**Product**
A benchtop acoustic focusing flow cytometer. It counts and sorts by colour the cells in a liquid sample, without physically separating them.

**Who needs it**
- Small research labs, teaching hospitals and biotech start-ups, which order from our catalogue and have no dedicated operator.
- Volume: 500 a year.

**Measurement**
- Excitation at 405, 488 and 637 nm, with room for a fourth laser later.
- Thirteen detectors, one of them for forward scatter.
- 30,000 events a second.
- Users change colour filters by hand, without tools.

**Samples and fluids**
- Open tubes from 8.5 x 45 to 17 x 100 mm, including 12 x 75, up to 30 g, loaded with one hand.
- 0.8 mL in one draw; sample rates from 20 µL to 1 mL a minute.
- Seven hours at top flow without changing a bottle, with all bottles inside the footprint.
- Connections for our autosampler (two 1.6 mm tubes, USB) and for an external fluid tank at the rear.

**Limits**
- Closed: 650 wide, 500 deep, 450 mm high. Two people lift it: 35 kg.
- 100 to 240 V, 150 W.
- Room air of 15 to 30 °C.
- Spilt or leaking buffer must not reach optics or electronics.
- IEC 61010-1; laser class 1 to IEC 60825-1 in every state that a user can reach.

**Service**
- Pumps and valves are replaced from the front, with the optics left alone.

**Cost**
- Factory cost of €30,000. Lasers, detectors and fluid units will take most of it, so everything else mechanical must stay under €1,500.

# The design

**What the brief turns into**

The mechanical loads are small: a 30 g tube, a hand that pushes with perhaps 30 N, and fluid at up to 2 bar. The hard demands are alignment, leaks and access. Three 12 W lasers put 36 W of heat beside optics that must not move. Two litres of salt water share a small box with mains voltage.

**Wet below, light above**

I use two decks. The lower one holds the sample bay at the front right, bottles at the front left, pumps and valves behind them, and electronics at the rear behind a steel wall. Optics stand on the shelf above.

The lower deck needs nearly the whole 430 x 580 mm plan, 0.25 m², and the optics with their filter banks about 300 x 480 mm, 0.14 m². Side by side they would take 0.39 m², and the brief allows 0.325. Optics underneath would fit too, but every leak would fall on them.

**Bringing the tube to a fixed probe**

Either the probe or the tube moves. A moving probe needs at least 100 mm more of flexible 0.5 mm line, which adds 20 µL of dead volume. So the probe is fixed and the tube rises by hand. A motor would add cost and a finger hazard.

A 100 mm tube must slide in under the tip with 3 mm to spare, and the tip ends 4 mm over the rest: 100 + 3 - 4 = 99 mm of travel. A miniature ball guide carries the slider. A 30 N spring plunger with an acetal nose gives about 6 N of friction; carriage and tube weigh 0.13 kg, or 1.3 N.

The guide's aluminium post hangs from the shelf on a 6 mm plate. A push of 30 N towards the column at the lowered arm, 205 mm down, gives 6.2 N m and about 8 MPa in its 24 x 14 section. Two sprung steel V jaws in the fork centre the tubes.

**Metering 20 µL to 1 mL a minute**

A peristaltic pump is cheaper, but it pulses and its tube wears. I use a 1 mL glass syringe, 4.6 mm bore by 60 mm stroke, on a lead screw of 2 mm lead. One turn moves 33 µL, so the range is 0.6 to 30 rpm. The syringe draws the sample into a loop of tube and then pushes it to the flow cell.

Two bar on 16.6 mm² asks 3.3 N, plus the plunger's friction. The size 17 stepper gives 150 N at the nut. The plunger stands 46 mm off the screw's axis and the bushes' centres are 27 mm apart, so with a friction of 0.2 there remain 150 / (1 + 2 x 0.2 x 46/27) = 89 N.

A second stepper turns the selector valve with 0.18 N m; the rotor's friction is still to be measured. A third drives the sheath pump with 0.2 N m. At 20 µL a turn, 2 bar asks under 0.001 N m on average, before friction.

**Lining up the cells**

A round bore focuses at 1.841 c / (π d). Stainless tube of 0.4 mm bore gives 2.17 MHz in water, which suits a 2.2 MHz piezo slab. The controller follows the resonance.

On the objective's side the quartz cuvette is ground down to 2 mm from the channel's centre, where an aperture of 1.2 makes a cone 5.8 mm wide.

**An optical bench that stays put**

A 1.5 mm shelf would flex, so lasers, lenses and flow cell stand on a 10 mm aluminium plate on four rubber mounts. Dowels locate the lens and mirror mounts and the flow cell. A finned sink hangs under the lasers in a duct with its own fan; I estimate 9 K over the air, still to be tested.

A black hood covers the beams. Its mirrors are adjusted through small holes in the top. Two reed switches cut the laser supply when the hood comes off.

**Filters that anyone can change**

Fibres lead the light to two milled blocks under the lid. Each filter sits in a moulded blade that drops through a slot; a rebate lets it in one way only. The blade dips 3 mm below the light channel's floor, and a rubber sheet seals around it. There are 38 places and six spares. A lid switch lowers the detectors' gain while the lid is up.

**A lid that stays where it is left**

The lid asks an estimated 3.7 N m. Two one-way friction inserts of 2.5 N m hold it at any angle, but would also hold it just short of closed. Magnets pulling 15 N at 398 mm add 6 N m and draw it shut. Opening then takes about 23 N at the finger tab.

**What 500 a year allows**

- Covers: moulded PC-ABS. Thermoforming has cheaper tools, but screw bosses would have to be glued in. Upright faces get draft.
- Chassis: 1.5 mm galvanised steel, laser-cut and bent, with clinch nuts. No tools are needed, which suits the €1,500.
- Optical plate, plain mounts, detector blocks, drive brackets and acrylic manifolds: milled. Castings would need machining on the same faces.
- Bottle pan, leak tray and syringe tray: moulded polypropylene.
- Bought: lasers, detectors, motors, pumps, valves, syringe, supply, fans and bottles.

**Leads, fibres and hoses**

Motor and valve leads cross the wall before the electronics in grommets. Fibres bend at 30 mm radius. Bottle hoses have service loops, so a bottle comes out before it is opened. The rear tank's hose crosses the electronics inside an acetal sleeve that drains forward into the leak tray.

**Building and servicing it**

Base and fluid wall come first, then the syringe drive, the other walls, the shelf and the lower covers. The lifter enters from the front, and the optical plate arrives complete. Pumps and valves are leak-tested on their own 207 x 157 mm plate, which goes in through a 253 x 161 mm opening behind the bottles and comes out the same way, once the leak sensor is off.

**Check against the brief**

The drip trays for flow cell and probe's manifold, the sleeves for their tubes, the steel wall's seals and drain openings, and the lid's drip edge, all named below under leaks, are not in the model that follows; they must be in before it is released.

- Lasers and detectors: met. Three lasers, twelve photomultipliers and a scatter diode; a fourth laser has its place drilled, its plug on the controller and two adjuster holes in the hood. The deck's opening above them runs to 47 mm right of the middle; at 38 it would hide one of the two, which lies at 43.
- 30,000 events a second: to be tested. The electronics are planned for 35,000, or 4.4 MB/s over USB.
- Filters without tools: met; no screw holds the lid shut or the blades in, and each blade is pulled by a cap 7 mm wide and 3 mm high.
- Tubes: met for the sizes named, to be tested. The raised rest stands 102 mm under the probe's manifold, so a flat-bottomed 17 x 100 tube ends 2 mm under it and a round one 3 mm. It stands 75 mm under the foot of the probe's holder, which is 9.2 mm over its corners: a flat-bottomed 12 x 75 tube ends level with that foot, a round one about 1.4 mm under it. With the upper stop 2 mm higher, the flat-bottomed 17 x 100 tube would just touch the manifold, and a 12 x 75 tube with a narrow bore might touch the holder. The price is a tip 4 mm over the rest, and so more sample left in the tube. A tube longer than 75 mm needs a bore of more than 9.2 mm. The lifter can be left slightly low.
- One-hand loading: met; about 6 N of friction holds the lifter against 1.3 N.
- 0.8 mL draw: met; the syringe takes 1.0 mL and the loop's turns alone about 0.88.
- Sample rates: within the drive's range; smoothness at 20 µL a minute to be tested.
- Seven hours: met without rinses, open with them. Waste trips at 1.6 L, and 2.2 + 1 mL a minute takes 8.3 hours; after seven, about 0.25 L is left for rinses. Over 525 draws of 0.8 mL that is 0.5 mL each, less than the loop holds; a larger waste bottle or fewer rinses must be worked out. All bottles stand inside the case.
- Autosampler and external tank: met; two unions for 1.6 mm tubes, a USB socket and a rear coupling.
- Size: met, 580 x 449 x 400 mm over finger tab and rear coupling, of 650 x 500 x 450.
- Mass: met, 29 kg of 35.
- 100 to 240 V: met by the supply's rated input.
- 150 W: to be tested. Lasers, valves, pumps and fans take 66 W, which leaves 84 for steppers, boards and the supply's own losses.
- 15 to 30 °C: to be tested at both ends; the lasers' fan draws air that the electronics have warmed.
- Leaks: missed. Below the shelf, most drips land in trays, but a few short runs of tube pass beside them. The flow cell, the probe's manifold and the tubes from probe and autosampler lie partly on the optics deck, where a leak has no tray. Cell and manifold must get drip trays and those tubes sleeves, all draining into the trays below the shelf; the room beside the lenses has to be worked out. The leak tray holds 0.4 L and the bottle pan about 0.2 L, so a burst 1.8 L bottle overflows onto the base. From there it can reach the mains supply, so the steel wall before the electronics must be sealed to the base and to the covers at both ends, with drain openings ahead of it. How to close the 18 mm at each of its ends, on the left beside the door's pivot, has to be worked out; a test with 1.8 L must prove seals and drains. Buffer spilt on the closed lid meets a seam above the deck, 1 mm high at the front and about 6 mm at the rear; a drip edge there has to be worked out.
- Safety standards: IEC 61010-1 is missed while a burst bottle can reach the mains supply; the seals and drains come first, then its tests. Laser class 1 is to be tested with lid and doors open, also for stray light through the 21 x 28 mm gap beside the flow cell.
- Front service: missed for the syringe and the selector valve. The pumps and valves on the plate come out at the front; the syringe and the selector valve are unscrewed at the left door. Whether their motors come out through the plate's opening is to be tested. The left door is not the front: will the buyer accept it for syringe and selector valve? At the front they would take the bottles' room.
- Cost: not costed; the parts must be priced against the €30,000 and the €1,500. The hand lifter, sheet chassis and single motor size serve it.

design.py (build123d, millimetres) builds the pieces and their assembly, and ends with product, the parts list, where each made piece names the folder of its shop programs. Its other words: bodies: what moves as one, the first standing still; joins: how the copies of a body hold; joints: a tree, each at 0 in the pose drawn; holds_by: the pair that keeps a setting, or hand, or load; stops: copies that meet at the end of a range; couples: gears, screws, belts and cables; cables: drawn only; order: each copy with the way it comes from, and how far; show: about six seconds of the product at work; yearly: how many are made in a year; spec: the ratings, loads, sizes and flows of such a product; drives: what moves each axis; tools: tool points with their payload; unit: two parts of one bought reducer or screw. Part 1 of 6:

FILE: design.py
"""Benchtop acoustic focusing flow cytometer: three lasers, thirteen detectors.

+x is the rear, -y the right side. The sample bay fills the front right corner.
Covers and chassis sheets share the instrument's origin, on the bench under its middle.
"""
import math
from functools import cache

from build123d import *


# ---------------------------------------------------------------- envelope and covers
WIDTH, DEPTH, HEIGHT = 580, 430, 400
FRONT, REAR, RIGHT, LEFT = -DEPTH / 2, DEPTH / 2, -WIDTH / 2, WIDTH / 2
WALL, THIN_WALL = 3, 2.5
DRAFT = math.tan(math.radians(0.6))  # tall covers lean away from the seam on top of the pillars
STEEP = math.tan(math.radians(1.5))  # draft of low walls, ribs and bosses
REAR_RADIUS, FRONT_RADIUS, BROW_RADIUS = 62, 30, 165
BROW_SETBACK, STEP_X, CREASE_X, STEP_RADIUS = 11, -13, 2, 8
DECK_Z, LID_Z, BAND_Z, PILLAR_Z, BROW_Z = 344, 345, 324, 274, 260
SEAM, GLUE_GAP = 0.5, 0.1
LID_CROWN, LID_EDGE, LID_DIP, LID_DIP_X = 17, 1.5, 7, (14, 44)  # the top dips over the bay, measured along its diagonal
LID_TAB_Y, LID_TAB_OUT, LID_TAB_THICK = (-68, -8), 9, 4
DECK_STEP_X, DECK_STEP, DECK_BEVEL = 150, 3, 2.5  # relief for the lid's swing
LID_RELIEF_X, LID_RELIEF = 192, 2
PANEL_X, PANEL_RADIUS, PANEL_SETBACK, PANEL_TOP = 13, 12, 4.4, 330
FRAME_BEVEL = 1.8  # band, pillars and rails slope in to the silver panels
RAIL_Z, RAIL_TOP, RAIL_SEAM_X, RAIL_FLANGE = 20, 33, 30, 26
SCALLOP_X, SCALLOP_PITCH, SCALLOP_RADIUS, SCALLOP_DROP = 108, 30, 26, 4.5
BAY_X, BAY_RADIUS, LINER_FLANGE = -11.5, 45, 18
PILLAR_TOE, PILLAR_RISE = 38, 0.5  # the pillars' feet rise toward the corner
CEILING_Z, VALANCE_SETBACK, VALANCE_RADIUS = 238, 25, 10
GUARD_Z, GUARD_KNEE, GUARD_TOP, GUARD_SETBACK, GUARD_LIP, GUARD_END_X = 213, 231, 271, 3.3, 18, -14
BEZEL_HALF, BEZEL_TOP, BEZEL_RADIUS, BEZEL_LAP = 80, 325, 9, 6
WINDOW_HALF, WINDOW_Z, WINDOW_RADIUS = 67, (277, 308), 6
DOT_D, DOT_PITCH, DOT_ROWS = 1.5, 3.5, ((291, 26), (295.5, 25))  # height and count; the rows are staggered
TRAY_Z, TRAY_TOP, TRAY_SETBACK, TRAY_RADIUS, TRAY_BEAD = 17, 36, 4, 148, (18, 36, 7)  # bead: from, to, height
BEAD_GAP = 20  # lets drips out of the ring
TRAY_ARM_SETBACK, COLUMN_WAY = 7, (96, 66)  # the tray's bracket reaches to its rim, on both sides of the column's way in
FOOT_D = 30
BOSS_D, PILOT_D = 7.5, 2.7  # for 3.5 mm thread-forming screws

# ---------------------------------------------------------------- top deck, lid hinges and doors
DECK_PAD, DECK_PAD_HIGH = [(-165, -66, 14), (76, -66, 14), (76, 118, 14), (-100, 118, 8), (-100, 180, 14), (-165, 180, 14)], 5
DECK_OPENING, DECK_PAD_SCREWS = ((-30, 68), (-47, 98)), [(-150, -52), (-150, 166), (40, -52), (40, 106)]  # over the beams' adjusters
DECK_POSTS = [(125, -255), (125, 255), (-170, 240), (-170, -110)]
LID_RESTS_Y = (20, 220)
MAGNET_SIZE, MAGNET_BOSS, MAGNET_LEDGE = (8, 3), 11.5, 0.8
LID_CATCHES, LID_SWITCH_AT = [(-198, 0), (-198, 200)], (-198, 100)  # two pairs of magnets draw the lid shut with 15 N
RACK_AT, RACK_SIZE, RACK_PITCH, RACK_SCREW_PITCH, RACK_WALL = [(122, -108), (122, 108)], (39, 67, 21.5), 9, 50, 2
LID_LINER_Z, LID_LINER_THICK = 370, 3
LID_BOSSES = [(-140, -180), (-175, 245), (-175, 50), (0, -245), (0, 250), (0, 0), (185, 0)]  # the first stands under the dip
LID_RIBS = [(-90, (-150, 265)), (60, (-265, 265))]
HINGE_X, HINGE_Z, HINGE_Y, LID_OPENS = 200, 330, 215, 96.5
ARM_RADIUS, ARM_SECTION, ARM_FOOT, ARM_HUB, ARM_SCREWS_X = 50, 8, 12, 15, (98, 138)
HINGE_LEG_X, HINGE_BLOCK_THICK, HINGE_ROOF_WIDE, HINGE_BOSS, HINGE_SCREWS_Z = (191, 199), 30, 49, 9, (290, 309)
HINGE_FOOT_X, HINGE_FOOT_HIGH, HINGE_UPRIGHT, HINGE_MARGIN = 102, 14, 16, 8
TORQUE_D, TORQUE_SHAFT, KNURL_BITE = 12, 8, 0.05
DOOR_Z, DOOR_HALF, DOOR_OPENS, DOOR_PIN_D, DOOR_PIN_LONG, WASHER = (34, 323), 7, 100, 4, 24, 0.8
BOTTLE_PIVOT, BOTTLE_DOOR_WIDE, BOTTLE_CATCH = (-203.5, 250), 307, 294
SYRINGE_PIVOT, SYRINGE_DOOR_WIDE, SYRINGE_CATCH = (81, 278.5), 113, 101
DOOR_STOP, CATCH_Z, CATCH_REACH, PIVOT_RIB = 7.95, 200, 11.5, 2  # the open door meets the next panel's edge
STAY_BOSSES, STAYS_AT, STAY_Z = [(120, 275, -DOOR_HALF), (60, 275, -DOOR_HALF)], (130, 20), 297  # each door's cord, and its eye on the shelf's wall
STAY_EYE, STAY_BEND = (7, 3.2, 1), 6
PULL_SIZE, PULL_RIM, PULL_LIP, PULL_IN, PULL_Z = (30, 66, 16), 2, 7, 25, 150  # recessed pull near each door's free edge
LEVEL_SLOTS_Y, LEVEL_SLOT_WIDE, LEVEL_SLOT_Z, LEVEL_SLOT_TOPS, PANE_THICK = (206, 128, 62, 8), 10, 50, (160, 160, 117, 117), 2

# ---------------------------------------------------------------- chassis
SHEET, BEND, FLANGE, FLANGE_HOLE = 1.5, 1.5, 15, 9
BASE_Z, SHELF_Z = 23, 261.5
FLOOR_Z, SHELF_TOP = BASE_Z + SHEET, SHELF_Z + SHEET
BACK_X, BACK_HALF, SHELF_FRONT = 207.5, 225, -193
SPLASH_X, SPLASH_Y, SPLASH_TOP = -191, (-108, 262), 336  # the shelf is bent up into a wall behind each door
FLUID_X, FLUID_Y, FLUID_SCREWS_Y = -30, (-54, 267), (-40, 100, 240)
BOARD_X, BOARD_HALF, BOARD_SCREWS_Y = 86, 262, (-240, 20, 240)
SIDE_WALL_LONG, SIDE_WALL_SCREWS = 160, (30, 130)
SIDE_WALL_X, SIDE_WALL_Y, BAY_WALL_AT = -192, (250, -35), (32, -100)
M3_CLEAR, M4_CLEAR, TAPPING_CLEAR, STANDOFF_HOLE, STANDOFF_HIGH = 3.4, 4.5, 4, 4.2, 8
CLINCH_HOLE, CLINCH_BODY = {3: 4.2, 4: 5.4}, {3: (6.3, 1.5), 4: (7.9, 2)}
HATCH_X, HATCH_Y, HATCH_Z = FLUID_X - SHEET, (-33, 236), (40, 226)  # the fluid panel
HATCH_WINDOW, HATCH_SCREWS = ((-27, 226), (53, 214)), ((-10, 210), (46.5, 220.5))  # y, z; the valve plate passes whole
PITCH, LEAD_IN = {3: 0.5, 4: 0.7, 6: 1, 6.35: 0.907, 12: 1}, 0.4
PORT_D, PORT_CORE, PORT_THREAD, PORT_DEPTH, DUCT_D = 6.35, 5.5, 7, 8.5, 1.5  # flat-bottomed 1/4-28 UNF port
GROMMET_HOLE, LASER_GROMMET_HOLE, TUBE_GROMMET_HOLE, GROMMET_WALL, COUPLING_HOLE = 22, 12, 9, 2, 12.3

# ---------------------------------------------------------------- tube lifter; X runs from the probe into the bay's corner
PROBE_SINK = 7  # the probe is changed often, so its port has twice the usual thread
PROBE_IN, PROBE_D, PROBE_WALL, PROBE_Z, PROBE_TOP = 92, 1.2, 0.3, 165, SHELF_TOP + PORT_DEPTH + PROBE_SINK  # the tip clears a flat vial's floor
HOLDER_FLATS, HOLDER_Z, HOLDER_THREAD, HOLDER_NECK, HOLDER_BORE, HOLDER_SEAT = 8, (236, 276.5), 16.5, 5, 3, 7.5
PROBE_BLOCK, PROBE_PORT_Z, PROBE_SCREWS = ((-17, 17), (-6, 15), (0, 23)), 17.5, [(-13, 0), (13, 0)]  # the probe's manifold
TUBE_WAY, FUNNEL_D, FUNNEL_HIGH, TUBE_RIM_HOLE = 20, 30, 9, 19  # a 17 x 100 mm tube rises through the ceiling and ends 0.5 under the shelf
LIFT, TUBE_LONG, TUBE_CLEAR = 83, 100, 3  # with the lifter down, the longest tube slides in over the rest and under the probe
COLUMN_Z, COLUMN_SLOT_Z, COLUMN_SLOT = 42, (50, 190), 6.5
COLUMN_SCREW_Z, COLUMN_LUG = COLUMN_SLOT_Z[0] + COLUMN_SLOT / 2, (10, 2.1, 58)  # the screw sits in the slot's foot; the lug's width, thickness and top
COLUMN = [(37, -16, 8), (56, -29, 8), (90, -20, 5), (90, 20, 5), (56, 29, 8), (37, 16, 8)]
FLUTE_D, FLUTE_DEEP, FLUTE_BEHIND = 8, 0.4, 5.5  # runs down each flank of the column, behind its shoulder
CARRIAGE_X, CARRIAGE_WIDE, CARRIAGE_Z, CARRIAGE_CORNER = (25, 35), 32, (64, 130), 5
ARM_TOP, ARM_NOSE, ARM_ROOT = 72, 12, 10
FORK_Z, FORK_GAP, FORK_TIP, FORK_BACK = (100, 108), 25, -9, 20.5
THUMB_PAD, THUMB_PAD_Z = (20, 13, 0.8), 120.5
TONGUE_WIDE, TONGUE_Z, TONGUE_X, CARRIAGE_SCREW_Z = 5.5, (82, 101), 44.5, 91
REST_D, REST_TOP, REST_DISH, REST_STEM, REST_THREAD, REST_RIM, RELIEF = 16, 78, 8, 5, 7, 2, 1.5
LIFT_DROP = REST_TOP + TUBE_LONG + TUBE_CLEAR - PROBE_Z  # the lifter stands this far over its lower stop
GRIP_BORE, GRIP_HIGH, JAW_THICK, JAW_BEND, JAW_ROOT, JAW_HOLE = 7.5, 7, 0.25, 1, 5, 3.2  # a strip of spring steel
GRIP_Z = FORK_Z[1] - GRIP_HIGH / 2
JAW_SEAT, JAW_VEE, JAW_FLANK, JAW_FLARE = 100, 22, 4.2, (3, 40)  # place, half angle and flank of the V; length and angle of the lead-in
JAW_BEHIND = 1  # the shut V lies behind the probe, for the jaws carry a tube forward as they swing open
SLIDER_X, SLIDER_WIDE, SLIDER_Z, BRAKE_Z = (41.5, 49), 23, (77, 137), 126
RUNNER_Z, RUNNER_SIZE, RUNNER_HOLES, RUNNER_THREAD, RUNNER_SINK = 100, (8, 20, 40), (15, 16), 3.5, 4.5  # size 9 miniature ball guide
GUIDE_Z, GUIDE_SECTION, GUIDE_HOLES_Z = (59, 219), (6.5, 9), range(69, 210, 20)
POST_X, POST_WIDE, POST_LUG, POST_SCREW_PITCH, PAD_X, PAD_HIGH = (59, 73), 24, 42.5, 13, 46, 3
DOUBLER_X, DOUBLER_WIDE, DOUBLER_THICK, DOUBLER_MARGIN = (20, 76), 68, 6, 7  # spreads the post's load on the shelf
LIFT_SENSOR_Z, SENSOR_SIZE, SENSOR_HOLES, SENSOR_TAIL = 194, (20, 10, 6), (-3.5, 3.5), 6.5
SAMPLER_PORTS = [(-80, -229), (-68, -220)]
CEILING_BOSSES = [(-150, -125), (-42, -225), (-46, -113)]

# ---------------------------------------------------------------- syringe drive and fluidics
SYRINGE_X, SYRINGE_Y, SYRINGE_BORE, STROKE, LEAD = 35, 258, 4.6, 60, 2  # 1 mL
PLATE_X, PLATE_Y, PLATE_SCREWS_X = (-13, 84), (236, 242), (-2, 72)
VALVE_Z, VALVE_D, VALVE_THICK, VALVE_SCREW_R, VALVE_SCREW_ANGLES = 224, 36, 30, 14.5, (350, 190)
VALVE_ANGLES = (310, 30, 70, 110, 150, 230, 270)  # loop, loop, probe, sampler, capillary, rinse valves, syringe
LEAD_Y, ROD_X, ROD_D, ROD_LONG, BUSH_D, BUSH_LONG, PRESS = 212, 55, 6, 120, 10, 12, 0.03
BEARING_BORE, BEARING_D, BEARING_WIDE = 5, 16, 5  # ball bearing 625
DRIVE_X, DRIVE_Y, DRIVE_THICK, DRIVE_SCREW_PITCH = (12, 66), 189, 10, 18
YOKE_Z, YOKE_X, YOKE_Y, YOKE_ARM, YOKE_FLAG, LOCK_Z = (98, 137), (17, 62), (198, 232), 10, (8, 3), 112
YOKE_STEP, NUT_TOP = 118, 122  # top of the arm; the nut lies between the bushes
SYRINGE_SEAL, SYRINGE_SHOULDER = (5.2, 1, 0.5), 1.5  # the nose presses the washer onto the port's floor; the shoulder stands off
NUT_FLANGE, NUT_BODY, NUT_PCD = (22, 4), (10.2, 11), 16
MOTOR_SIDE, MOTOR_LONG, MOTOR_HOLES, MOTOR_PILOT, MOTOR_SHAFT = 42, 40, 31, 22, 5  # NEMA 17
MOUNT_HIGH, MOUNT_THREAD, PUMP_POST, PUMP_POST_PITCH, PUMP_BRACKET_WIDE, PUMP_EARS = 8, 4, 50, 52, 66, 54
BOTTLE_Y, BOTTLE_X, SMALL_BOTTLE_X, BOTTLE_Z = (198, 120, 54, 0), -114.5, -164, 30  # waste, sheath, wash, shutdown
BOTTLE_SIZE, BOTTLE_RADIUS, BOTTLE_EDGE, BOTTLE_WALL, NECK_D, NECK_HIGH = (154, 74, 178), 16, 8, 2, 53, 16  # 1.8 L
NECK_X, HANDLE_X, HANDLE_SECTION, HANDLE_ROOM = 26, (-75, -6), (18, 8), 22  # the handle bridges the bottle's top, ahead of its neck
DIP_CLEAR, FULL_REACH, WASTE_SPOUT = 4, 35, 18  # supply probes end over the floor; the waste probe trips at 1.6 L, under its spout
SMALL_BOTTLE_D, SMALL_BOTTLE_HIGH, SMALL_NECK_D = 50, 102, 38  # 175 mL
PAN_X, PAN_Y, PAN_TOP, PAN_DIVIDERS_Y = (-195, -34), (-32, 239), 44, (159, 81, 27)  # passes the open door's heel
COUPLING_Z, COUPLING_Y, SOCKET_Y, DRAIN_Y = 238, (166, 88, 44, 0), (228, 146, 66, 22), -22  # beside the caps; the last empties the leak tray
CAPSULE_D, CLIP_REACH, FILTER_Y, FILTER_Z, TANK_AT, DAMPER_AT = 30, 20, (62, 24), 140, (-44, 130), (38, 140)
VALVE_PLATE_X, VALVE_PLATE_Y, VALVE_PLATE_Z = BOARD_X - STANDOFF_HIGH, (-25, 182), (55, 212)  # lies wholly behind the fluid panel's opening
VALVE_PLATE_SCREWS = [(-18, 206), (76, 206), (175, 206), (-19, 126), (47, 60), (140, 60)]  # y, z
PUMP_AT = (VALVE_PLATE_X - PUMP_POST - MOUNT_HIGH - SHEET, 8, 88)  # its head faces the opening
MANIFOLDS_AT, MANIFOLD_Y, MANIFOLD_THICK, MANIFOLD_END = [(22, 181), (130, 181), (154, 112)], (-22, 18), 16, 12  # waste, rinse, supply
SOLENOID_PITCH, SOLENOID_SCREW, SOLENOID_DUCT, GALLERY_D = 21, (6.5, 10), 4, 2.8
SENSOR_BLOCKS_AT, SENSOR_BLOCK, SENSOR_DUCT_Z, SENSOR_PORT_PITCH = [(5, 141), (103, 83)], (38, 26, 20), 7, 14  # sheath, sample
DIAPHRAGM_PUMPS_AT, DIAPHRAGM_SCREWS = [(66, 124), (66, 75)], [(6, -16), (6, 16)]  # waste, fill
BUBBLE_AT, LOOP_AT, LEAK_AT, LEAK_REACH, UNIT_SCREW_PITCH = (-44, 240), (162, 72), (127, 63.5), 36.5, 16
LEAK_TRAY = [(-27.5, -70, 8), (-5, -97, 8), (85.5, -97, 6), (85.5, 204, 4), (68, 204, 4), (68, 186, 2),
             (9, 186, 2), (9, 233, 6), (-27.5, 233, 6)]  # 0.4 L
LEAK_TRAY_TOP, SYRINGE_TRAY, SYRINGE_TRAY_TOP, TRAY_WALL = 42, ((-10, 72), (246, 270)), 33, 2
SPOOL_D, SPOOL_RIM, SPOOL_WIDE, SPOOL_THREAD, LOOP_TURNS, LOOP_PITCH = 30, 35, 27, 9.5, 12, 1.8  # 1.1 mL in a 1 mm bore

# ---------------------------------------------------------------- optics
BENCH_X, BENCH_HALF, BENCH_THICK, BENCH_SINK = (-62, 192), 109, 10, 1.5
BENCH_Z = SHELF_TOP + MOUNT_HIGH
BENCH_TOP = BENCH_Z + BENCH_THICK
BENCH_MOUNTS = [(-10, 99), (-10, -100), (183, 63), (183, -63)]
BEAM_HIGH, BARREL_D = 19, 16
BEAM_Z = BENCH_TOP + BEAM_HIGH
LASER_X, LASER_Y, LASER_SIZE, LASER_HOLES, LASER_CABLE_X = 141, (84, 43, 2, -39), (70, 40, 38), (60, 32), 184  # the fourth place is empty
SHAPER_X, MIRROR_X, FOCUS_X, SCATTER_X, COLLECT_Y, FIBRE_Y = 88, 55, 27, -46, -38, 20
MOUNT_SIZE, MOUNT_FOOT, MOUNT_HOLES, ADJUSTER_PITCH, KEY_HOLE = (20, 10, 31), (37, 6), 30.5, 12, 3.2
DOWEL_D, DOWEL_SLIP, DOWEL_PILOT, DOWEL_LONG, DOWEL_OUT, DOWEL_PITCH = 4, 4.02, 3.8, 10, 4, 12  # m6 pins, tight in the plate
STOP_BAR, STOP_WINDOW, STOP_THICK = 3.6, 12, 1  # passes scatter from 3 to 9 degrees
ATTENUATOR, LENS_RECESS = (11.9, 2), (12, 4.5)  # passes 1%: a 10 um cell gives 10 uA of the input's 39
SINK_X, SINK_Y, SINK_BASE, SINK_HIGH, SINK_GAP = LASER_X, (-60, 104), 6, 40, 8  # the gap in the middle is for the screws
FIN_THICK, FIN_PITCH, FIN_COUNT = 1.2, 4.8, 6  # on each side; with its fan the bench runs 9 K over the air at 36 W
SINK_DUCT_WIDE, SINK_DUCT_Y, SINK_DUCT_DROP, LASER_FAN_SIDE, LASER_FAN_HOLES = 68, (-76, 120), 35, 60, 50
CELL = (0, -72)
CELL_BLOCK, CELL_THICK, SHEATH_WIDE, CUVETTE = (32, 26), 11, 50, (8, 18)
CUVETTE_WALL, CUVETTE_FLAT = 2, 10  # ground thin at the objective, where aperture 1.2 is a cone 5.8 wide
CUVETTE_SEAT, CUVETTE_FLOAT, SEAT_RELIEF = (8.1, 1.2), 0.2, (2.4, 6.6)  # square; the cuvette floats between its O-rings
SEAL_SIZE, SEAL_SEAT = (3, 1.5), (6.2, 0.95)  # the O-ring is squeezed 23%
CELL_WAY = ((-37, 18), 28)  # the whole flow cell passes through the optical plate
CELL_SCREW, CAP_SCREW, HANGER_Y, HANGER_LONG = (11, 20), (10, -9), 8, 60
CAPILLARY_D, CAPILLARY_LONG, PIEZO_SIZE = 0.8, 74, (1, 4, 30)
CAPILLARY_BORE = 0.4
HOOD_X, HOOD_HALF, HOOD_HIGH, HOOD_SHEET = (-60, 190), 108, 50, 1
HOOD_POSTS = [(-50, 98), (-50, -98), (180, 23), (180, -98)]
INTERLOCKS_AT = [(-49, 55), (-49, 0)]  # two channels
BANK_X, BANK_Y, BANK_HALF, BANK_BACK = 72, 187, 55, 8  # rear edge and middle of each filter plate
BANK_Z, BANK_TOP, BANK_BEAM_Z, BANK_SEAL, FILTER_PLATE = 313, 339, 331, 1, 3
BANK_DECK, CHANNEL_FLOOR, BANK_FLOOR = BANK_TOP + BANK_SEAL + FILTER_PLATE, 325, 321  # each blade dips into a groove under the light's channel
BANK_ROWS, BANK_FIRST, BANK_SPARE, BANK_END, BANK_RIM = (28, 75, 109, 143), 6, 51.5, 24, 12  # from the rear edge
BANK_BEAM, BANK_SIDE, BANK_SCREW, BANK_SLOT, BANK_CHANNEL = 21, 44.5, 45.5, 4.6, 12
BLADE_THICK, BLADE_DEEP, BLADE_WIDE, CAP_SECTION, GLASS_D = 3, 21, {"filter": 20, "dichroic": 31}, (7, 3), 12.5
KEY_LONG, KEY_DEEP, SLOT_PLAY, SEAL_BITE = 2.5, 1.2, 0.25, 0.1
DICHROIC_GLASS, DICHROIC_WINDOW = (20, GLASS_D), (18, 10)  # wide, because it stands at 45 degrees
PMT_SIZE, PMT_SCREW_PITCH, PMT_SCREW_Z, LIGHT_PORT = (30, 50, 20), 20, 317, 10

# ---------------------------------------------------------------- electrics
PCB, PCB_HOLE, PCB_EDGE = 1.6, 3.2, 5
CONTROLLER_SIZE, CONTROLLER_AT = (200, 120), (145, 150)
ACQUISITION_SIZE, ACQUISITION_AT = (150, 80), [(-75, 190), (-75, 100)]
DRIVER_SIZE, DRIVER_AT = (60, 50), (-105, -20)
LAMP_SIZE, LAMP_X, LAMP_Z, LAMP_SCREW_PITCH, LAMP_SCREW_Z = (110, 40), -27, 302, 98, 316
SUPPLY_AT, SUPPLY_SIZE, SUPPLY_HOLES, SUPPLY_RISE = (152, -125), (97, 159, 30), (66, 78), 10  # stands clear of the floor
FAN_Y, FAN_Z, FAN_SIZE, FAN_HOLES = (-100, 100), 185, (80, 25), 71.5
INLET_AT, INLET_CUT, INLET_SCREW_PITCH = (-185, 95), (28, 48), 40  # IEC C14
USB_AT, USB_CUT, USB_SCREW_PITCH = [(10, 70), (55, 70)], (16, 14), 28
EXTERNAL_FLUID_AT, SLEEVE_X, SLEEVE_D, SLEEVE_BORE = (190, 70), (76, 211), 20, 6
SLEEVE_THREAD, SLEEVE_SOCKET = 12, (12, 24)  # M12x1 at both ends; how deep the socket is tapped and drilled
EARTHS_AT, BACK_EARTH_AT = [(116, -226), (138, -226), (160, -226)], (-214, 60)  # a stud each for inlet, supply and rear panel
LOCK_WASHER, LUG_THICK, LUG_LONG, LUG_BARREL = 0.5, 0.8, 14, 3.5
VENT, VENT_PITCH = 4, 8
BOARD_GROMMETS = [(200, 238), (170, 238), (140, 238)]  # y, z
SHELF_GROMMETS = [(150, 150), (150, -150), (-50, -195), (12, -130)]  # x, y
FLUID_GROMMETS = [(43, 72), (43, 200)]  # y, z

UP, DOWN, FORE, AFT, TO_LEFT, TO_RIGHT = (0, 0, 1), (0, 0, -1), (-1, 0, 0), (1, 0, 0), (0, 1, 0), (0, -1, 0)
CUT, KEEP = Mode.SUBTRACT, Mode.INTERSECT
FAR = 400  # beyond every cover


# ================================================================ sketch and feature helpers
def across(corner):
    """The twin of a plan point on the other side of the bay's diagonal."""
    return (corner[1] - RIGHT + FRONT, corner[0] - FRONT + RIGHT, *corner[2:])


def rectangle(x, y, radius=0):
    return [(x[0], y[0], radius), (x[1], y[0], radius), (x[1], y[1], radius), (x[0], y[1], radius)]


def span(size, middle=0):
    return (middle - size / 2, middle + size / 2)


def grid(pitch_x, pitch_y, middle=(0, 0)):
    return [(x, y) for x in span(pitch_x, middle[0]) for y in span(pitch_y, middle[1])]


def row(count, pitch, middle=0):
    return [middle + (k - (count - 1) / 2) * pitch for k in range(count)]


def polar(radius, angle):
    return (radius * math.cos(math.radians(angle)), radius * math.sin(math.radians(angle)))


def level(points, z):
    return [(x, y, z) for x, y in points]


def upright(points, x):
    return [(x, y, z) for y, z in points]


def inset(corners, by):
    """Anticlockwise corners (x, y, radius) moved inward; the arcs keep their centres."""
    moved = []
    for before, corner, after in zip(corners[-1:] + corners, corners, corners[1:] + corners[:1]):
        way_in = (Vector(corner[:2]) - Vector(before[:2])).normalized()
        way_out = (Vector(after[:2]) - Vector(corner[:2])).normalized()
        shift = Vector(UP).cross(way_in + way_out) * (by / (1 + way_in.dot(way_out)))
        radius = corner[2] if len(corner) > 2 else 0
        moved.append((corner[0] + shift.X, corner[1] + shift.Y, radius and radius - by * math.copysign(1, way_in.cross(way_out).Z)))
    return moved


def outline(corners, plane=Plane.XY):
    """A sketch through corners (x, y) or (x, y, radius)."""
    with BuildSketch(plane) as sketch:
        Polygon(*[c[:2] for c in corners], align=None)
        for x, y, radius in (c for c in corners if len(c) > 2 and c[2]):
            fillet(sketch.vertices().sort_by_distance((x, y))[0], radius)
    return sketch.sketch


def prism(corners, heights, mode=Mode.ADD, plane=Plane.XY):
    extrude(outline(corners, plane.offset(heights[0])), heights[1] - heights[0], dir=plane.z_dir, mode=mode)


def taper(corners, start, end, mode=Mode.ADD, plane=Plane.XY):
    """A drafted extrusion between two stations (height, inset)."""
    with BuildPart() as drafted:
        prism(inset(corners, start[1]), (0, end[0] - start[0]))
        sides = [face for face in drafted.faces() if abs(face.normal_at().Z) < 0.5]
        draft(sides, Plane.XY, math.degrees(math.atan2(end[1] - start[1], end[0] - start[0])))
    add(plane.offset(start[0]).location * drafted.part, mode=mode)


def block(x, y, z, mode=Mode.ADD, radius=0):
    prism(rectangle(x, y, radius), z, mode)


def aim(points, way):
    return [Location(Plane(point, z_dir=way)) for point in points]


def rods(points, way, d, length, mode=Mode.ADD, end_d=None):
    """Cylinders, or cones that end at end_d, from each point along way."""
    with Locations(*aim(points, way)):
        if end_d is None:
            Cylinder(d / 2, length, align=(Align.CENTER, Align.CENTER, Align.MIN), mode=mode)
        else:
            Cone(d / 2, end_d / 2, length, align=(Align.CENTER, Align.CENTER, Align.MIN), mode=mode)


def holes(points, way, d, depth, end_d=None):
    rods(points, way, d, depth, CUT, end_d)


def ahead(points, way, distance):
    return [Vector(point) + Vector(way) * distance for point in points]


def tapped(points, way, d, depth):
    """Blind threads, with the tap drill three pitches deeper."""
    holes(points, way, d, depth)
    holes(points, way, d - PITCH[d], depth + 3 * PITCH[d])


def dowel_holes(points, way, d, depth):
    """Blind and reamed, with the pilot drill's run-on."""
    holes(points, way, d, depth)
    holes(points, way, DOWEL_PILOT, depth + 1.5)


def seat(point, way, d, depth):
    """A bore that takes a fit, with its lead-in."""
    holes([point], way, d, depth)
    holes([point], way, d + 2 * LEAD_IN, LEAD_IN, d)


def ports(points, way, reach, deeper=0):
    """Fluid ports with a duct that goes on to reach."""
    holes(points, way, PORT_D, PORT_THREAD + deeper)
    holes(points, way, PORT_CORE, PORT_DEPTH + deeper)
    holes(points, way, DUCT_D, reach)


def bosses(points, way, length, d=BOSS_D):
    rods(points, way, d, length, end_d=d + 2 * STEEP * length)


def slots(plane, spots, length, width, depth, angle=0):
    with BuildSketch(plane) as sketch:
        with Locations(*spots):
            SlotOverall(length, width, rotation=angle)
    extrude(sketch.sketch, depth, dir=plane.z_dir, mode=CUT)


def flange(start, end, inward, way, height=FLANGE, thick=SHEET):
    """A square bend whose outside corner runs from start to end. The web lies inward of it; the leg stands along way."""
    plane = Plane(start, x_dir=inward, z_dir=Vector(inward).cross(Vector(way)))
    root = 2 * thick + 1
    section = [(0, 0, 2 * thick), (root, 0), (root, thick), (thick, thick, thick), (thick, height), (0, height)]
    prism(section, sorted((0, (Vector(end) - Vector(start)).dot(plane.z_dir))), plane=plane)


def turned(profile, mode=Mode.ADD):
    """A body of revolution about Z from corners (radius, z)."""
    revolve(outline(profile, Plane.XZ), Axis.Z, mode=mode)


def hexagon(flats, heights, mode=Mode.ADD):
    with BuildSketch(Plane.XY.offset(heights[0])) as sketch:
        RegularPolygon(flats / 2, 6, major_radius=False)
    extrude(sketch.sketch, heights[1] - heights[0], mode=mode)


def spots(place, points):
    return [(place * Pos(*point)).position for point in points]


# ================================================================ plans and frames
BROW_Y = RIGHT + BROW_SETBACK
BROW_CORNER = (FRONT + BROW_SETBACK, BROW_Y, BROW_RADIUS)
STEP, CREASE = (STEP_X, BROW_Y, STEP_RADIUS), (CREASE_X, RIGHT)
BACK_CORNERS = [(REAR, RIGHT, REAR_RADIUS), (REAR, LEFT, REAR_RADIUS), (FRONT, LEFT, FRONT_RADIUS)]
PLAN = [BROW_CORNER, STEP, CREASE, *BACK_CORNERS, across(CREASE), across(STEP)]
SQUARE_PLAN = [(FRONT, RIGHT), *BACK_CORNERS]
BROW_PLAN = [BROW_CORNER, (REAR, BROW_Y), (REAR, across((REAR, 0))[1]), across((REAR, BROW_Y))]
BAY_Y = across((BAY_X, 0))[1]
PROBE = (FRONT + PROBE_IN, RIGHT + PROBE_IN)
BAY = Pos(*PROBE) * Rot(0, 0, 45)
BAY_END = Plane(BAY * Plane.YZ.location)
PANEL_END = LEFT - REAR_RADIUS
PIVOTS = [BOTTLE_PIVOT, SYRINGE_PIVOT]
PIVOT_RIBS = [rectangle((FRONT + WALL, BOTTLE_PIVOT[0]), span(PIVOT_RIB, BOTTLE_PIVOT[1])),
              rectangle(span(PIVOT_RIB, SYRINGE_PIVOT[0]), (SYRINGE_PIVOT[1], LEFT - WALL))]
BOTTLE_DOOR = Location(Plane((*BOTTLE_PIVOT, 0), x_dir=TO_RIGHT, z_dir=FORE))
SYRINGE_DOOR = Location(Plane((*SYRINGE_PIVOT, 0), x_dir=FORE, z_dir=TO_LEFT))
BANKS = {"left": Pos(BANK_X, BANK_Y), "right": Pos(BANK_X, -BANK_Y)}
FEET = [(16, -232), across((16, -232)), (171, -251), (171, 251), (-173, 232)]
SIDE_PANEL_SCREWS, LEFT_FRONT_SCREWS = [(45, -273), (160, -272)], [(-165, 273), (-48, 273)]
LEFT_REAR_SCREWS, FRONT_RAIL_SCREWS = [(104, 273), (160, 272)], [(-199, -10), (-199, 100), (-199, 200)]
LINER_SCREWS = [(1, -205), (1, -140), across((1, -205)), across((1, -140))]
TRAY_PEGS = [(-45, -215), across((-45, -215))]
MID_Z = (FLOOR_Z + SHELF_Z) / 2
SIDE_WALLS = [Pos(SIDE_WALL_X, SIDE_WALL_Y[0], MID_Z), Pos(SIDE_WALL_X, SIDE_WALL_Y[1], MID_Z) * Rot(180, 0, 0),
              Pos(*BAY_WALL_AT, MID_Z) * Rot(0, 0, -90)]
SIDE_WALL_HOLES = [[(p.X, p.Y) for p in spots(wall, [(x, FLANGE_HOLE) for x in SIDE_WALL_SCREWS])] for wall in SIDE_WALLS]
FLUID_HOLES = [(FLUID_X + FLANGE_HOLE, y) for y in FLUID_SCREWS_Y]
BOARD_HOLES = [(BOARD_X + FLANGE_HOLE, y) for y in BOARD_SCREWS_Y]
FRAME_HOLES = [*SIDE_WALL_HOLES[0], *SIDE_WALL_HOLES[1], *SIDE_WALL_HOLES[2], *FLUID_HOLES, *BOARD_HOLES]
PLATE_HOLES = [(x, sum(PLATE_Y) / 2) for x in PLATE_SCREWS_X]
BACK_HOLES = [(y, z) for y in row(3, 170) for z in (BASE_Z + FLANGE_HOLE, SHELF_TOP - FLANGE_HOLE)]
HINGE_BLOCK_Y = HINGE_Y - ARM_SECTION / 2 - 1 - HINGE_BLOCK_THICK / 2
HINGE_HOLES = [(side * HINGE_BLOCK_Y, z) for side in (-1, 1) for z in HINGE_SCREWS_Z]
HINGE_FOOT_SCREWS_X = (HINGE_FOOT_X + HINGE_MARGIN, HINGE_LEG_X[0] - HINGE_MARGIN)
HINGE_FOOT_HOLES = [(x, side * HINGE_BLOCK_Y) for side in (-1, 1) for x in HINGE_FOOT_SCREWS_X]
HINGE_ROOF_Z, PAST_UPRIGHT = (DECK_Z - DECK_STEP - WALL, DECK_Z - DECK_STEP), math.radians(LID_OPENS - 90)
HINGE_ROOF_X = (HINGE_X - (HINGE_ROOF_Z[0] - HINGE_Z - ARM_SECTION / 2 / math.cos(PAST_UPRIGHT)) / math.tan(PAST_UPRIGHT), HINGE_X + HINGE_BOSS)
ARM_HOLES = [(x, side * HINGE_Y) for side in (-1, 1) for x in ARM_SCREWS_X]
RACK_HOLES = [(x, y + dy) for x, y in RACK_AT for dy in span(RACK_SCREW_PITCH)]
POST_HOLES = [(sum(POST_X) / 2, y) for y in span(POST_SCREW_PITCH)]
DOUBLER_HOLES = [(x, y) for x in (DOUBLER_X[0] + DOUBLER_MARGIN, DOUBLER_X[1] - DOUBLER_MARGIN) for y in span(DOUBLER_WIDE - 2 * DOUBLER_MARGIN)]
GUIDE_SCREWS_Z = [GUIDE_HOLES_Z[k] for k in (0, 2, -3, -1)]  # two near each end of the rail
HATCH_HOLES = [(y, z) for y in HATCH_SCREWS[0] for z in HATCH_SCREWS[1]]
PUMP_MOUNTS = grid(PUMP_POST_PITCH, PUMP_POST_PITCH, PUMP_AT[1:])
LID_MAGNETS = [*LID_CATCHES, LID_SWITCH_AT]
MOTOR_GRID = grid(MOTOR_HOLES, MOTOR_HOLES)
VALVE_HOLES = [polar(VALVE_SCREW_R, angle) for angle in VALVE_SCREW_ANGLES]
LOWER_BRACKET_Z = YOKE_Z[0] - STROKE - PAD_HIGH - DRIVE_THICK
FILTER_CLIPS = [(y, FILTER_Z) for y in FILTER_Y]
BUBBLE_HOLES = [(BUBBLE_AT[0], z) for z in span(UNIT_SCREW_PITCH, BUBBLE_AT[1])]
MANIFOLD_HOLES = [(x, MANIFOLD_Y[0] + 4.5) for x in span(SOLENOID_PITCH)]
SENSOR_BLOCK_HOLES = [(0, y) for y in span(SENSOR_BLOCK[1] - 8)]
SENSOR_SCREWS = [(x, 0) for x in SENSOR_HOLES]
SINK_MIDDLE, SINK_DUCT_Z = (SINK_X, sum(SINK_Y) / 2), SHELF_Z - SINK_DUCT_DROP - SHEET
SINK_SCREWS, LASER_FAN_SCREWS = [(SINK_X, y) for y in LASER_Y], grid(LASER_FAN_HOLES, LASER_FAN_HOLES, SINK_MIDDLE)
SINK_DUCT_POSTS = grid(SINK_DUCT_WIDE - 20, SINK_DUCT_Y[1] - SINK_DUCT_Y[0] - 12, SINK_MIDDLE)


def on_valve_plate(y, z, turn=0):
    """Z stands off the plate, toward the front; Y is up until it is turned."""
    return Location(Plane((VALVE_PLATE_X, y, z), x_dir=TO_RIGHT, z_dir=FORE)) * Rot(0, 0, turn)


MANIFOLDS, DIAPHRAGM_PUMPS = ([on_valve_plate(*at) for at in places] for places in (MANIFOLDS_AT, DIAPHRAGM_PUMPS_AT))
SENSOR_BLOCKS = [on_valve_plate(*at, turn) for at, turn in zip(SENSOR_BLOCKS_AT, (0, 90))]
SPOOL, LEAK_SENSOR = on_valve_plate(*LOOP_AT), on_valve_plate(*LEAK_AT, -90)
LID_SWITCH = Location(Plane((SPLASH_X + SHEET, LID_SWITCH_AT[1], DECK_Z - WALL - SENSOR_SIZE[0] + SENSOR_TAIL - 1), x_dir=UP, z_dir=AFT))
STAY_ANCHORS = aim([(SPLASH_X, STAYS_AT[0], STAY_Z)], FORE) + aim([(STAYS_AT[1], FLUID_Y[1], STAY_Z)], TO_LEFT)
SPLASH_NUTS = [place * Pos(0, 0, -SHEET) * Rot(180, 0, 0) for place in STAY_ANCHORS + [LID_SWITCH * Pos(*screw) for screw in SENSOR_SCREWS]]
VALVE_PLATE_NUTS = PUMP_MOUNTS + [(p.Y, p.Z) for places, points in (
    (MANIFOLDS, MANIFOLD_HOLES), (SENSOR_BLOCKS, SENSOR_BLOCK_HOLES), (DIAPHRAGM_PUMPS, DIAPHRAGM_SCREWS), ([LEAK_SENSOR], SENSOR_SCREWS))
    for place in places for p in spots(place, points)]


def board_holes(size, middle=(0, 0)):
    """At the corners; a long board has two more across its middle."""
    return grid(size[0] - 2 * PCB_EDGE, size[1] - 2 * PCB_EDGE, middle) + [(middle[0], y) for y in span(size[1] / 2, middle[1]) if size[0] > 120]


REAR_BOARD_HOLES = [*board_holes(CONTROLLER_SIZE, CONTROLLER_AT), *(p for at in ACQUISITION_AT for p in board_holes(ACQUISITION_SIZE, at))]


def lower(z, by=0):
    """Station of the covers under the pillar seam, which narrow downward."""
    return (z, by + (PILLAR_Z - z) * DRAFT)


def upper(z, by=0):
    """Station of the surround, which narrows upward."""
    return (z, by + (z - PILLAR_Z) * DRAFT)


# ================================================================ covers
@cache
def lid_body(wall=0):
    """The lid before it is hollowed, or the room inside it."""
    run = 5  # the steps run on past the sides, so that the crown's round ends in them
    step_end = (STEP_X + run * (CREASE_X - STEP_X), BROW_Y - run * BROW_SETBACK, 30)
    crown = [BROW_CORNER, STEP, step_end, (FAR, step_end[1], 30), (FAR, FAR, 30), (across(step_end)[0], FAR, 30), across(step_end), across(STEP)]
    stations = [(z, wall + (z - LID_Z) * DRAFT) for z in (LID_Z - wall, HEIGHT - wall)]
    with BuildPart() as skirt:
        taper(SQUARE_PLAN, stations[0], (stations[1][0] + 0.1, stations[1][1]))
        fillet(skirt.edges().group_by(Axis.Z)[-1], LID_EDGE)
    with BuildPart() as body:
        taper(crown, *stations)
        top, dip = HEIGHT - wall, HEIGHT - LID_DIP - wall
        prism([(-FAR, dip), (LID_DIP_X[0], dip, 110 + wall), (LID_DIP_X[1], top, 110 - wall), (FAR, top), (FAR, HEIGHT + 1), (-FAR, HEIGHT + 1)],
              span(3 * FAR), CUT, Plane(BAY * Plane.XZ.location))
        sides = [face for face in body.faces() if abs(face.normal_at().Z) < 0.5]
        fillet([edge for face in sides for edge in face.edges() if edge.bounding_box().min.Z > dip - 1], LID_CROWN - wall)
        add(skirt.part, mode=KEEP)
        if not wall:
            taper(rectangle((FRONT - LID_TAB_OUT, FRONT + 2), LID_TAB_Y, 1.5), (LID_Z, 0), (LID_Z + LID_TAB_THICK, 0.1))
    return body.part


def make_lid():
    roof, foot = HEIGHT - WALL, LID_LINER_Z + LID_LINER_THICK
    with BuildPart() as lid:
        add(lid_body())
        add(lid_body(WALL), mode=CUT)
        block((LID_RELIEF_X, FAR), span(2 * FAR), (LID_Z, LID_Z + LID_RELIEF), CUT)
        for x, y in LID_RIBS:
            taper(rectangle(span(1.8, x), y), (roof - 9, 0.2), (roof, 0))
        for y in span(2 * HINGE_Y):  # carry the arms' bosses
            taper(rectangle((LID_RIBS[-1][0], REAR - WALL / 2), span(1.8, y)), (foot, 0.25), (roof, 0))
        for points, top in ((LID_BOSSES[:1], roof - LID_DIP), (LID_BOSSES[1:] + ARM_HOLES, roof)):
            bosses(level(points, foot), UP, top - foot)
            holes(level(points, foot), UP, PILOT_D + 0.1, top - foot - 1, PILOT_D - 0.4)
        core, lean = MAGNET_SIZE[0] - 2 * MAGNET_LEDGE, 2 * DRAFT * (roof - LID_Z)
        rods(level(LID_MAGNETS, LID_Z), UP, MAGNET_BOSS - lean, roof - LID_Z, end_d=MAGNET_BOSS)
        holes(level(LID_MAGNETS, LID_Z), UP, core, roof - LID_Z, core - lean)
        holes(level(LID_MAGNETS, LID_Z), UP, MAGNET_SIZE[0] + GLUE_GAP, MAGNET_SIZE[1])
    return lid.part


def make_lid_liner():
    with BuildPart() as liner:
        prism(inset(PLAN, WALL + 1), (LID_LINER_Z, LID_LINER_Z + LID_LINER_THICK))
        holes(level(LID_BOSSES + ARM_HOLES, LID_LINER_Z), UP, TAPPING_CLEAR, LID_LINER_THICK)
        holes(level(LID_MAGNETS, LID_LINER_Z), UP, MAGNET_BOSS + 1.5, LID_LINER_THICK)
    return liner.part


@cache
def surround_body(wall=0):
    """Band, brow and top deck before they are hollowed, or the room inside."""
    top = DECK_Z - wall
    with BuildPart() as body:
        taper(PLAN, upper(BROW_Z - wall, wall), upper(top, wall))
        foot = DECK_STEP_X - wall / 2
        prism([(foot - 2 * DECK_STEP, top + DECK_STEP), (foot, top - DECK_STEP), (FAR, top - DECK_STEP), (FAR, top + DECK_STEP)], span(2 * FAR), CUT, Plane.XZ)
        holes(level(DECK_POSTS, top), DOWN, 7 + 2 * wall, WALL, 6.6 + 2 * wall)
        holes(level(LID_CATCHES, top), DOWN, MAGNET_SIZE[0] + 3 * GLUE_GAP + 2 * wall, MAGNET_SIZE[1], MAGNET_SIZE[0] + GLUE_GAP + 2 * wall)
        if not wall:
            edge = (REAR - upper(DECK_Z)[1], DECK_Z - DECK_STEP)
            prism([(edge[0] - DECK_BEVEL, edge[1]), (edge[0] + DECK_BEVEL, edge[1] - 2 * DECK_BEVEL), (edge[0] + DECK_BEVEL, edge[1])],
                  span(2 * FAR), CUT, Plane.XZ)
            for y in LID_RESTS_Y:
                block((FRONT + 1.5, FRONT + 5), span(8, y), (DECK_Z, LID_Z))
    return body.part


def cut_both_sides(corners):
    """Cuts an opening (x, z) through the right side, and its twin through the front."""
    prism(corners, span(2 * FAR), CUT, Plane.XZ)
    prism([(across((c[0], 0))[1], *c[1:]) for c in corners], span(2 * FAR), CUT, Plane.YZ)

def bevel_frame(edges, body, low, high):
    """Bevels those edges of an opening that lie on the body's outside, between two heights."""
    skin = body.shell()
    chamfer([edge for edge in edges if low < (edge @ 0.5).Z < high and skin.distance_to(edge @ 0.5) < 0.01], FRAME_BEVEL)


def bezel_shape(more=0, bottom=BROW_Z - 10):
    half = BEZEL_HALF + more
    flare = (BEZEL_TOP - bottom) * DRAFT
    return [(-half - flare, bottom), (half + flare, bottom),
            (half, BEZEL_TOP + more, BEZEL_RADIUS + more), (-half, BEZEL_TOP + more, BEZEL_RADIUS + more)]


def through_brow(corners, mode, widening=1, more=0):
    """A drafted prism along the bay's diagonal, through the brow."""
    taper(corners, (-65, widening * 20 * DRAFT - more), (-15, -widening * 30 * DRAFT - more), mode=mode, plane=BAY_END)


def make_surround():
    under, low = DECK_Z - WALL, BROW_Z - 5
    brow_end = BAY_X - 1.5
    with BuildPart() as surround:
        add(surround_body())
        add(surround_body(WALL), mode=CUT)
        cut_both_sides([(brow_end - (PILLAR_Z - low) * DRAFT, low), (FAR, low), (FAR, BAND_Z),
                        (PANEL_X + (BAND_Z - PILLAR_Z) * DRAFT, BAND_Z, PANEL_RADIUS), (PANEL_X, PILLAR_Z), (brow_end, PILLAR_Z)])
        bevel_frame(surround.edges().filter_by(lambda edge: edge.bounding_box().max.Z < BAND_Z + SEAM), surround_body(), PILLAR_Z + 1, BAND_Z + 1)
        prism(bezel_shape(0.6), (-65, -15), CUT, BAY_END)
        for name, place in BANKS.items():
            prism(inset(bank_plan(name), -SEAM), (under, DECK_Z), CUT, Plane(place))
        for side in (-1, 1):
            (inner, outer), arm = span(HINGE_ROOF_WIDE + 2 * SEAM, HINGE_BLOCK_Y), HINGE_Y - ARM_SECTION / 2 - 1
            reach, nose, tail = HINGE_X - ARM_RADIUS - ARM_SECTION / 2 - 1, HINGE_ROOF_X[0] - SEAM, HINGE_ROOF_X[1] + SEAM
            way = [(reach, arm), (nose, arm), (nose, inner), (tail, inner), (tail, outer), (reach, outer)]
            taper([(x, side * y) for x, y in way][::side], (under - DECK_STEP, 0), (DECK_Z, 0.15), mode=CUT)
        bosses(level(PIVOTS, BAND_Z), UP, under - BAND_Z, 8.5)
        for rib in PIVOT_RIBS:
            taper(rib, (BAND_Z, 0.25), (under, 0))
        holes(level(PIVOTS, BAND_Z), UP, DOOR_PIN_D + GLUE_GAP, under - BAND_Z)
        holes(level(DECK_POSTS, DECK_Z), DOWN, M3_CLEAR, 2 * WALL)
        holes(level(RACK_HOLES, DECK_Z), DOWN, TAPPING_CLEAR, WALL)
        prism(rectangle(*DECK_OPENING, 6), (under, DECK_Z), CUT)
        rods(level(DECK_PAD_SCREWS, under), DOWN, BOSS_D, 2 * WALL, end_d=BOSS_D - 0.3)
        holes(level(DECK_PAD_SCREWS, DECK_Z), DOWN, PILOT_D - 0.1, 3 * WALL, PILOT_D + 0.1)
    return surround.part


@cache
def deck_cover_body(wall=0):
    with BuildPart() as body:
        taper(DECK_PAD, (DECK_Z, 1.2 * wall), (DECK_Z + DECK_PAD_HIGH - wall, 0.6 * (DECK_PAD_HIGH + wall)))
        fillet(body.edges().group_by(Axis.Z)[-1], THIN_WALL + 1 - wall)
    return body.part


def make_deck_cover():
    """Comes off under the open lid, so that the beams can be aligned with the laser hood on."""
    with BuildPart() as cover:
        add(deck_cover_body())
        add(deck_cover_body(THIN_WALL), mode=CUT)
        bosses(level(DECK_PAD_SCREWS, DECK_Z), UP, DECK_PAD_HIGH - THIN_WALL, BOSS_D + 1)
        holes(level(DECK_PAD_SCREWS, DECK_Z), UP, TAPPING_CLEAR + 0.1, DECK_PAD_HIGH, TAPPING_CLEAR - 0.1)
    return cover.part


def cut_toes(by=0):
    high = RAIL_Z + by
    prism([(0, 0), (PILLAR_TOE + high / PILLAR_RISE, 0), (0, high + PILLAR_TOE * PILLAR_RISE)], span(2 * FAR), CUT, Plane(BAY * Plane.XZ.location))


@cache
def liner_body(wall=0):
    """The bay's walls with both pillars."""
    pillar = [(BAY_X, RIGHT + (CREASE_X - BAY_X) * BROW_SETBACK / (CREASE_X - STEP_X)), CREASE, (2 * RAIL_SEAM_X, RIGHT)]
    plan = [(BAY_X, BAY_Y, BAY_RADIUS), *pillar, (pillar[-1][0], across(pillar[-1])[1]), *map(across, pillar[::-1])]
    with BuildPart() as body:
        taper(plan, lower(RAIL_Z + wall, wall), lower(PILLAR_Z - SEAM + wall, wall))
        cut_toes(wall * 1.1)
    return body.part


def make_bay_liner():
    foot = PANEL_X + (PILLAR_Z - RAIL_TOP) * DRAFT
    with BuildPart() as liner:
        add(liner_body())
        add(liner_body(WALL), mode=CUT)
        cut_both_sides([(RAIL_SEAM_X + 0.3, RAIL_Z - 1), (FAR, RAIL_Z - 1), (FAR, PILLAR_Z),
                        (PANEL_X, PILLAR_Z), (foot, RAIL_TOP, PANEL_RADIUS), (RAIL_SEAM_X, RAIL_TOP)])
        bevel_frame(liner.edges().filter_by(lambda edge: edge.bounding_box().min.Z > RAIL_TOP - SEAM), liner_body(), RAIL_TOP - 1, PILLAR_Z - 1)
        inner = (BAY_X + LINER_FLANGE, RIGHT + RAIL_FLANGE)
        prism([(inner[0], across(inner)[1], BAY_RADIUS + LINER_FLANGE), inner, (FAR, inner[1]), (FAR, FAR), across((FAR, inner[1])), across(inner)],
              (RAIL_Z, BASE_Z), CUT)
        taper(BROW_PLAN, (SHELF_Z - WALL, BROW_SETBACK - 0.5), (PILLAR_Z, BROW_SETBACK - 1), mode=CUT)
        holes(level(FEET[:2], RAIL_Z), UP, FOOT_D + 1, WALL)
        holes(level(LINER_SCREWS, RAIL_Z), UP, M3_CLEAR, WALL)
    return liner.part


@cache
def lower_body(by, bottom, top):
    with BuildPart() as body:
        taper(SQUARE_PLAN, lower(bottom, by), lower(top, by))
    return body.part


def silver_panel(zone, screws):
    """A length of the silver skin, with a flange and bosses that stand on the base."""
    with BuildPart() as panel:
        add(lower_body(PANEL_SETBACK, FLOOR_Z, PANEL_TOP))
        add(lower_body(PANEL_SETBACK + WALL, FLOOR_Z + WALL, PANEL_TOP + 1), mode=CUT)
        prism(inset(SQUARE_PLAN, RAIL_FLANGE - 2), (FLOOR_Z, FLOOR_Z + WALL), CUT)
        taper(zone, (FLOOR_Z, (FLOOR_Z - DOOR_Z[0]) * DRAFT), (PANEL_TOP, (PANEL_TOP - DOOR_Z[0]) * DRAFT), mode=KEEP)
        bosses(level(screws, FLOOR_Z + 13), DOWN, 13 - WALL)
        holes(level(screws, FLOOR_Z), UP, PILOT_D + 0.1, 13, PILOT_D - 0.15)
    return panel.part


def make_side_panel():
    with BuildPart() as panel:
        add(silver_panel(rectangle((PANEL_X - 3, FAR), (-FAR, -PANEL_END)), SIDE_PANEL_SCREWS))
        cut_toes(FLOOR_Z - RAIL_Z)
    return panel.part


def make_left_front_panel():
    return silver_panel(rectangle((-FAR, SYRINGE_PIVOT[0] - SYRINGE_DOOR_WIDE - 1), (BOTTLE_PIVOT[1] + DOOR_STOP, FAR)), LEFT_FRONT_SCREWS)


def make_left_rear_panel():
    return silver_panel(rectangle((SYRINGE_PIVOT[0] + DOOR_STOP, FAR), (PANEL_END, FAR)), LEFT_REAR_SCREWS)


def scallops(radius, by, side):
    """Three finger rests under a rail; on the left they lie ahead of the door's pivot."""
    with BuildPart() as rests:
        centres = [(x, side * LEFT, RAIL_Z - SCALLOP_DROP + SCALLOP_RADIUS) for x in row(3, SCALLOP_PITCH, SCALLOP_X if side < 0 else -SCALLOP_X)]
        rods(centres, (0, -side, 0), 2 * radius, RAIL_FLANGE)
        add(lower_body(by, 0, RAIL_Z + by), mode=KEEP)
    return rests.part


@cache
def rail_body(side):
    with BuildPart() as body:
        add(lower_body(0, RAIL_Z, RAIL_TOP))
        add(scallops(SCALLOP_RADIUS, 0, side))
    return body.part


def rail(side, zone, screws):
    with BuildPart() as piece:
        add(rail_body(side))
        add(lower_body(WALL, BASE_Z, RAIL_TOP + 1), mode=CUT)
        add(scallops(SCALLOP_RADIUS - WALL, WALL, side), mode=CUT)
        prism(inset(SQUARE_PLAN, RAIL_FLANGE), (RAIL_Z, BASE_Z), CUT)
        taper(zone, (0, 0), (RAIL_TOP, RAIL_TOP * STEEP), mode=KEEP)
        bevel_frame(piece.edges(), lower_body(0, RAIL_Z, RAIL_TOP + 1), RAIL_TOP - SEAM, RAIL_TOP + SEAM)
        holes(level(FEET, RAIL_Z), UP, FOOT_D + 1, WALL)
        holes(level(screws, RAIL_Z - SCALLOP_DROP), UP, TAPPING_CLEAR, WALL + SCALLOP_DROP)
    return piece.part


def make_right_rail():
    return rail(-1, rectangle((RAIL_SEAM_X + 0.2, FAR), (-FAR, -PANEL_END)), SIDE_PANEL_SCREWS)


def make_left_rail():
    start = across((RAIL_SEAM_X + 0.2, 0))[1]
    zone = [(-FAR, start), (0, start), (0, PANEL_END), (FAR, PANEL_END), (FAR, FAR), (-FAR, FAR)]
    with BuildPart() as piece:
        add(rail(1, zone, LEFT_FRONT_SCREWS + LEFT_REAR_SCREWS + FRONT_RAIL_SCREWS))
        bosses(level(PIVOTS, DOOR_Z[0] - WASHER), DOWN, DOOR_Z[0] - WASHER - BASE_Z, 8.5)
        for rib in PIVOT_RIBS:
            taper(rib, (BASE_Z, 0), (RAIL_TOP, 0.15))
        holes(level(PIVOTS, BASE_Z), UP, DOOR_PIN_D + GLUE_GAP, DOOR_PIN_LONG)
    return piece.part


@cache
def door_body(wide, wall=0):
    """A door about its pivot: X toward the free edge, Y up, Z outward."""
    corners = [(-DOOR_HALF - 5, DOOR_Z[0]), (wide, DOOR_Z[0], PANEL_RADIUS), (wide, DOOR_Z[1], PANEL_RADIUS), (-DOOR_HALF - 5, DOOR_Z[1])]
    face, deep = DOOR_HALF - wall, 2 * DOOR_HALF * DRAFT
    with BuildPart() as body:
        taper(corners, (-DOOR_HALF - wall, wall), (face, wall + deep))
        prism([(-face - deep, -DOOR_HALF - wall), (FAR, -DOOR_HALF - wall), (FAR, face), (-face, face, face)], (-FAR, 0), KEEP, Plane.XZ)
    return body.part


def door(wide, catch, stay):
    with BuildPart() as piece:
        add(door_body(wide))
        add(door_body(wide, WALL), mode=CUT)
        tip = [(catch, CATCH_Z, SEAM - CATCH_REACH)]
        bosses(tip, UP, CATCH_REACH - SEAM + DOOR_HALF - WALL, MAGNET_BOSS)
        holes(tip, UP, 7, CATCH_REACH - SEAM + DOOR_HALF - WALL, 6.4)
        holes(tip, UP, MAGNET_SIZE[0] + GLUE_GAP, MAGNET_SIZE[1] - SEAM)
        holes([(0, DOOR_Z[0], 0), (0, DOOR_Z[1] - 2 * WALL, 0)], TO_LEFT, DOOR_PIN_D + 0.2, 2 * WALL)
        bosses([stay], UP, 2 * DOOR_HALF - WALL, STAY_EYE[0])
        holes([stay], UP, 2.3, 2 * DOOR_HALF - WALL, 2.1)
        block(span(PULL_SIZE[0] + 2 * GLUE_GAP, wide - PULL_IN), span(PULL_SIZE[1] + 2 * GLUE_GAP, PULL_Z), (DOOR_HALF - WALL, DOOR_HALF), CUT, 4)
    return piece.part


def make_bottle_door():
    with BuildPart() as piece:
        add(door(BOTTLE_DOOR_WIDE, BOTTLE_CATCH, STAY_BOSSES[0]))
        for y, top in zip(LEVEL_SLOTS_Y, LEVEL_SLOT_TOPS):
            slots(Plane.XY.offset(DOOR_HALF - WALL), [(BOTTLE_PIVOT[1] - y, (LEVEL_SLOT_Z + top) / 2)], top - LEVEL_SLOT_Z, LEVEL_SLOT_WIDE, WALL, 90)
    return piece.part


def make_syringe_door():
    return door(SYRINGE_DOOR_WIDE, SYRINGE_CATCH, STAY_BOSSES[1])


def make_level_pane():
    x = [BOTTLE_PIVOT[1] - y for y in LEVEL_SLOTS_Y]
    with BuildPart() as pane:
        block((x[0] - 15, x[-1] + 15), (LEVEL_SLOT_Z - 9, LEVEL_SLOT_TOPS[0] + 9), (DOOR_HALF - WALL - PANE_THICK, DOOR_HALF - WALL), radius=5)
    return pane.part


@cache
def brow_shell(outer, inner):
    with BuildPart() as shell:
        taper(BROW_PLAN, upper(BROW_Z, outer), upper(DECK_Z, outer))
        taper(BROW_PLAN, upper(BROW_Z, inner), upper(DECK_Z, inner), mode=CUT)
    return shell.part


WINDOW = rectangle(span(2 * WINDOW_HALF), WINDOW_Z, WINDOW_RADIUS)
LAMP_BOSSES = [(LAMP_X, y, LAMP_SCREW_Z) for y in span(LAMP_SCREW_PITCH)]
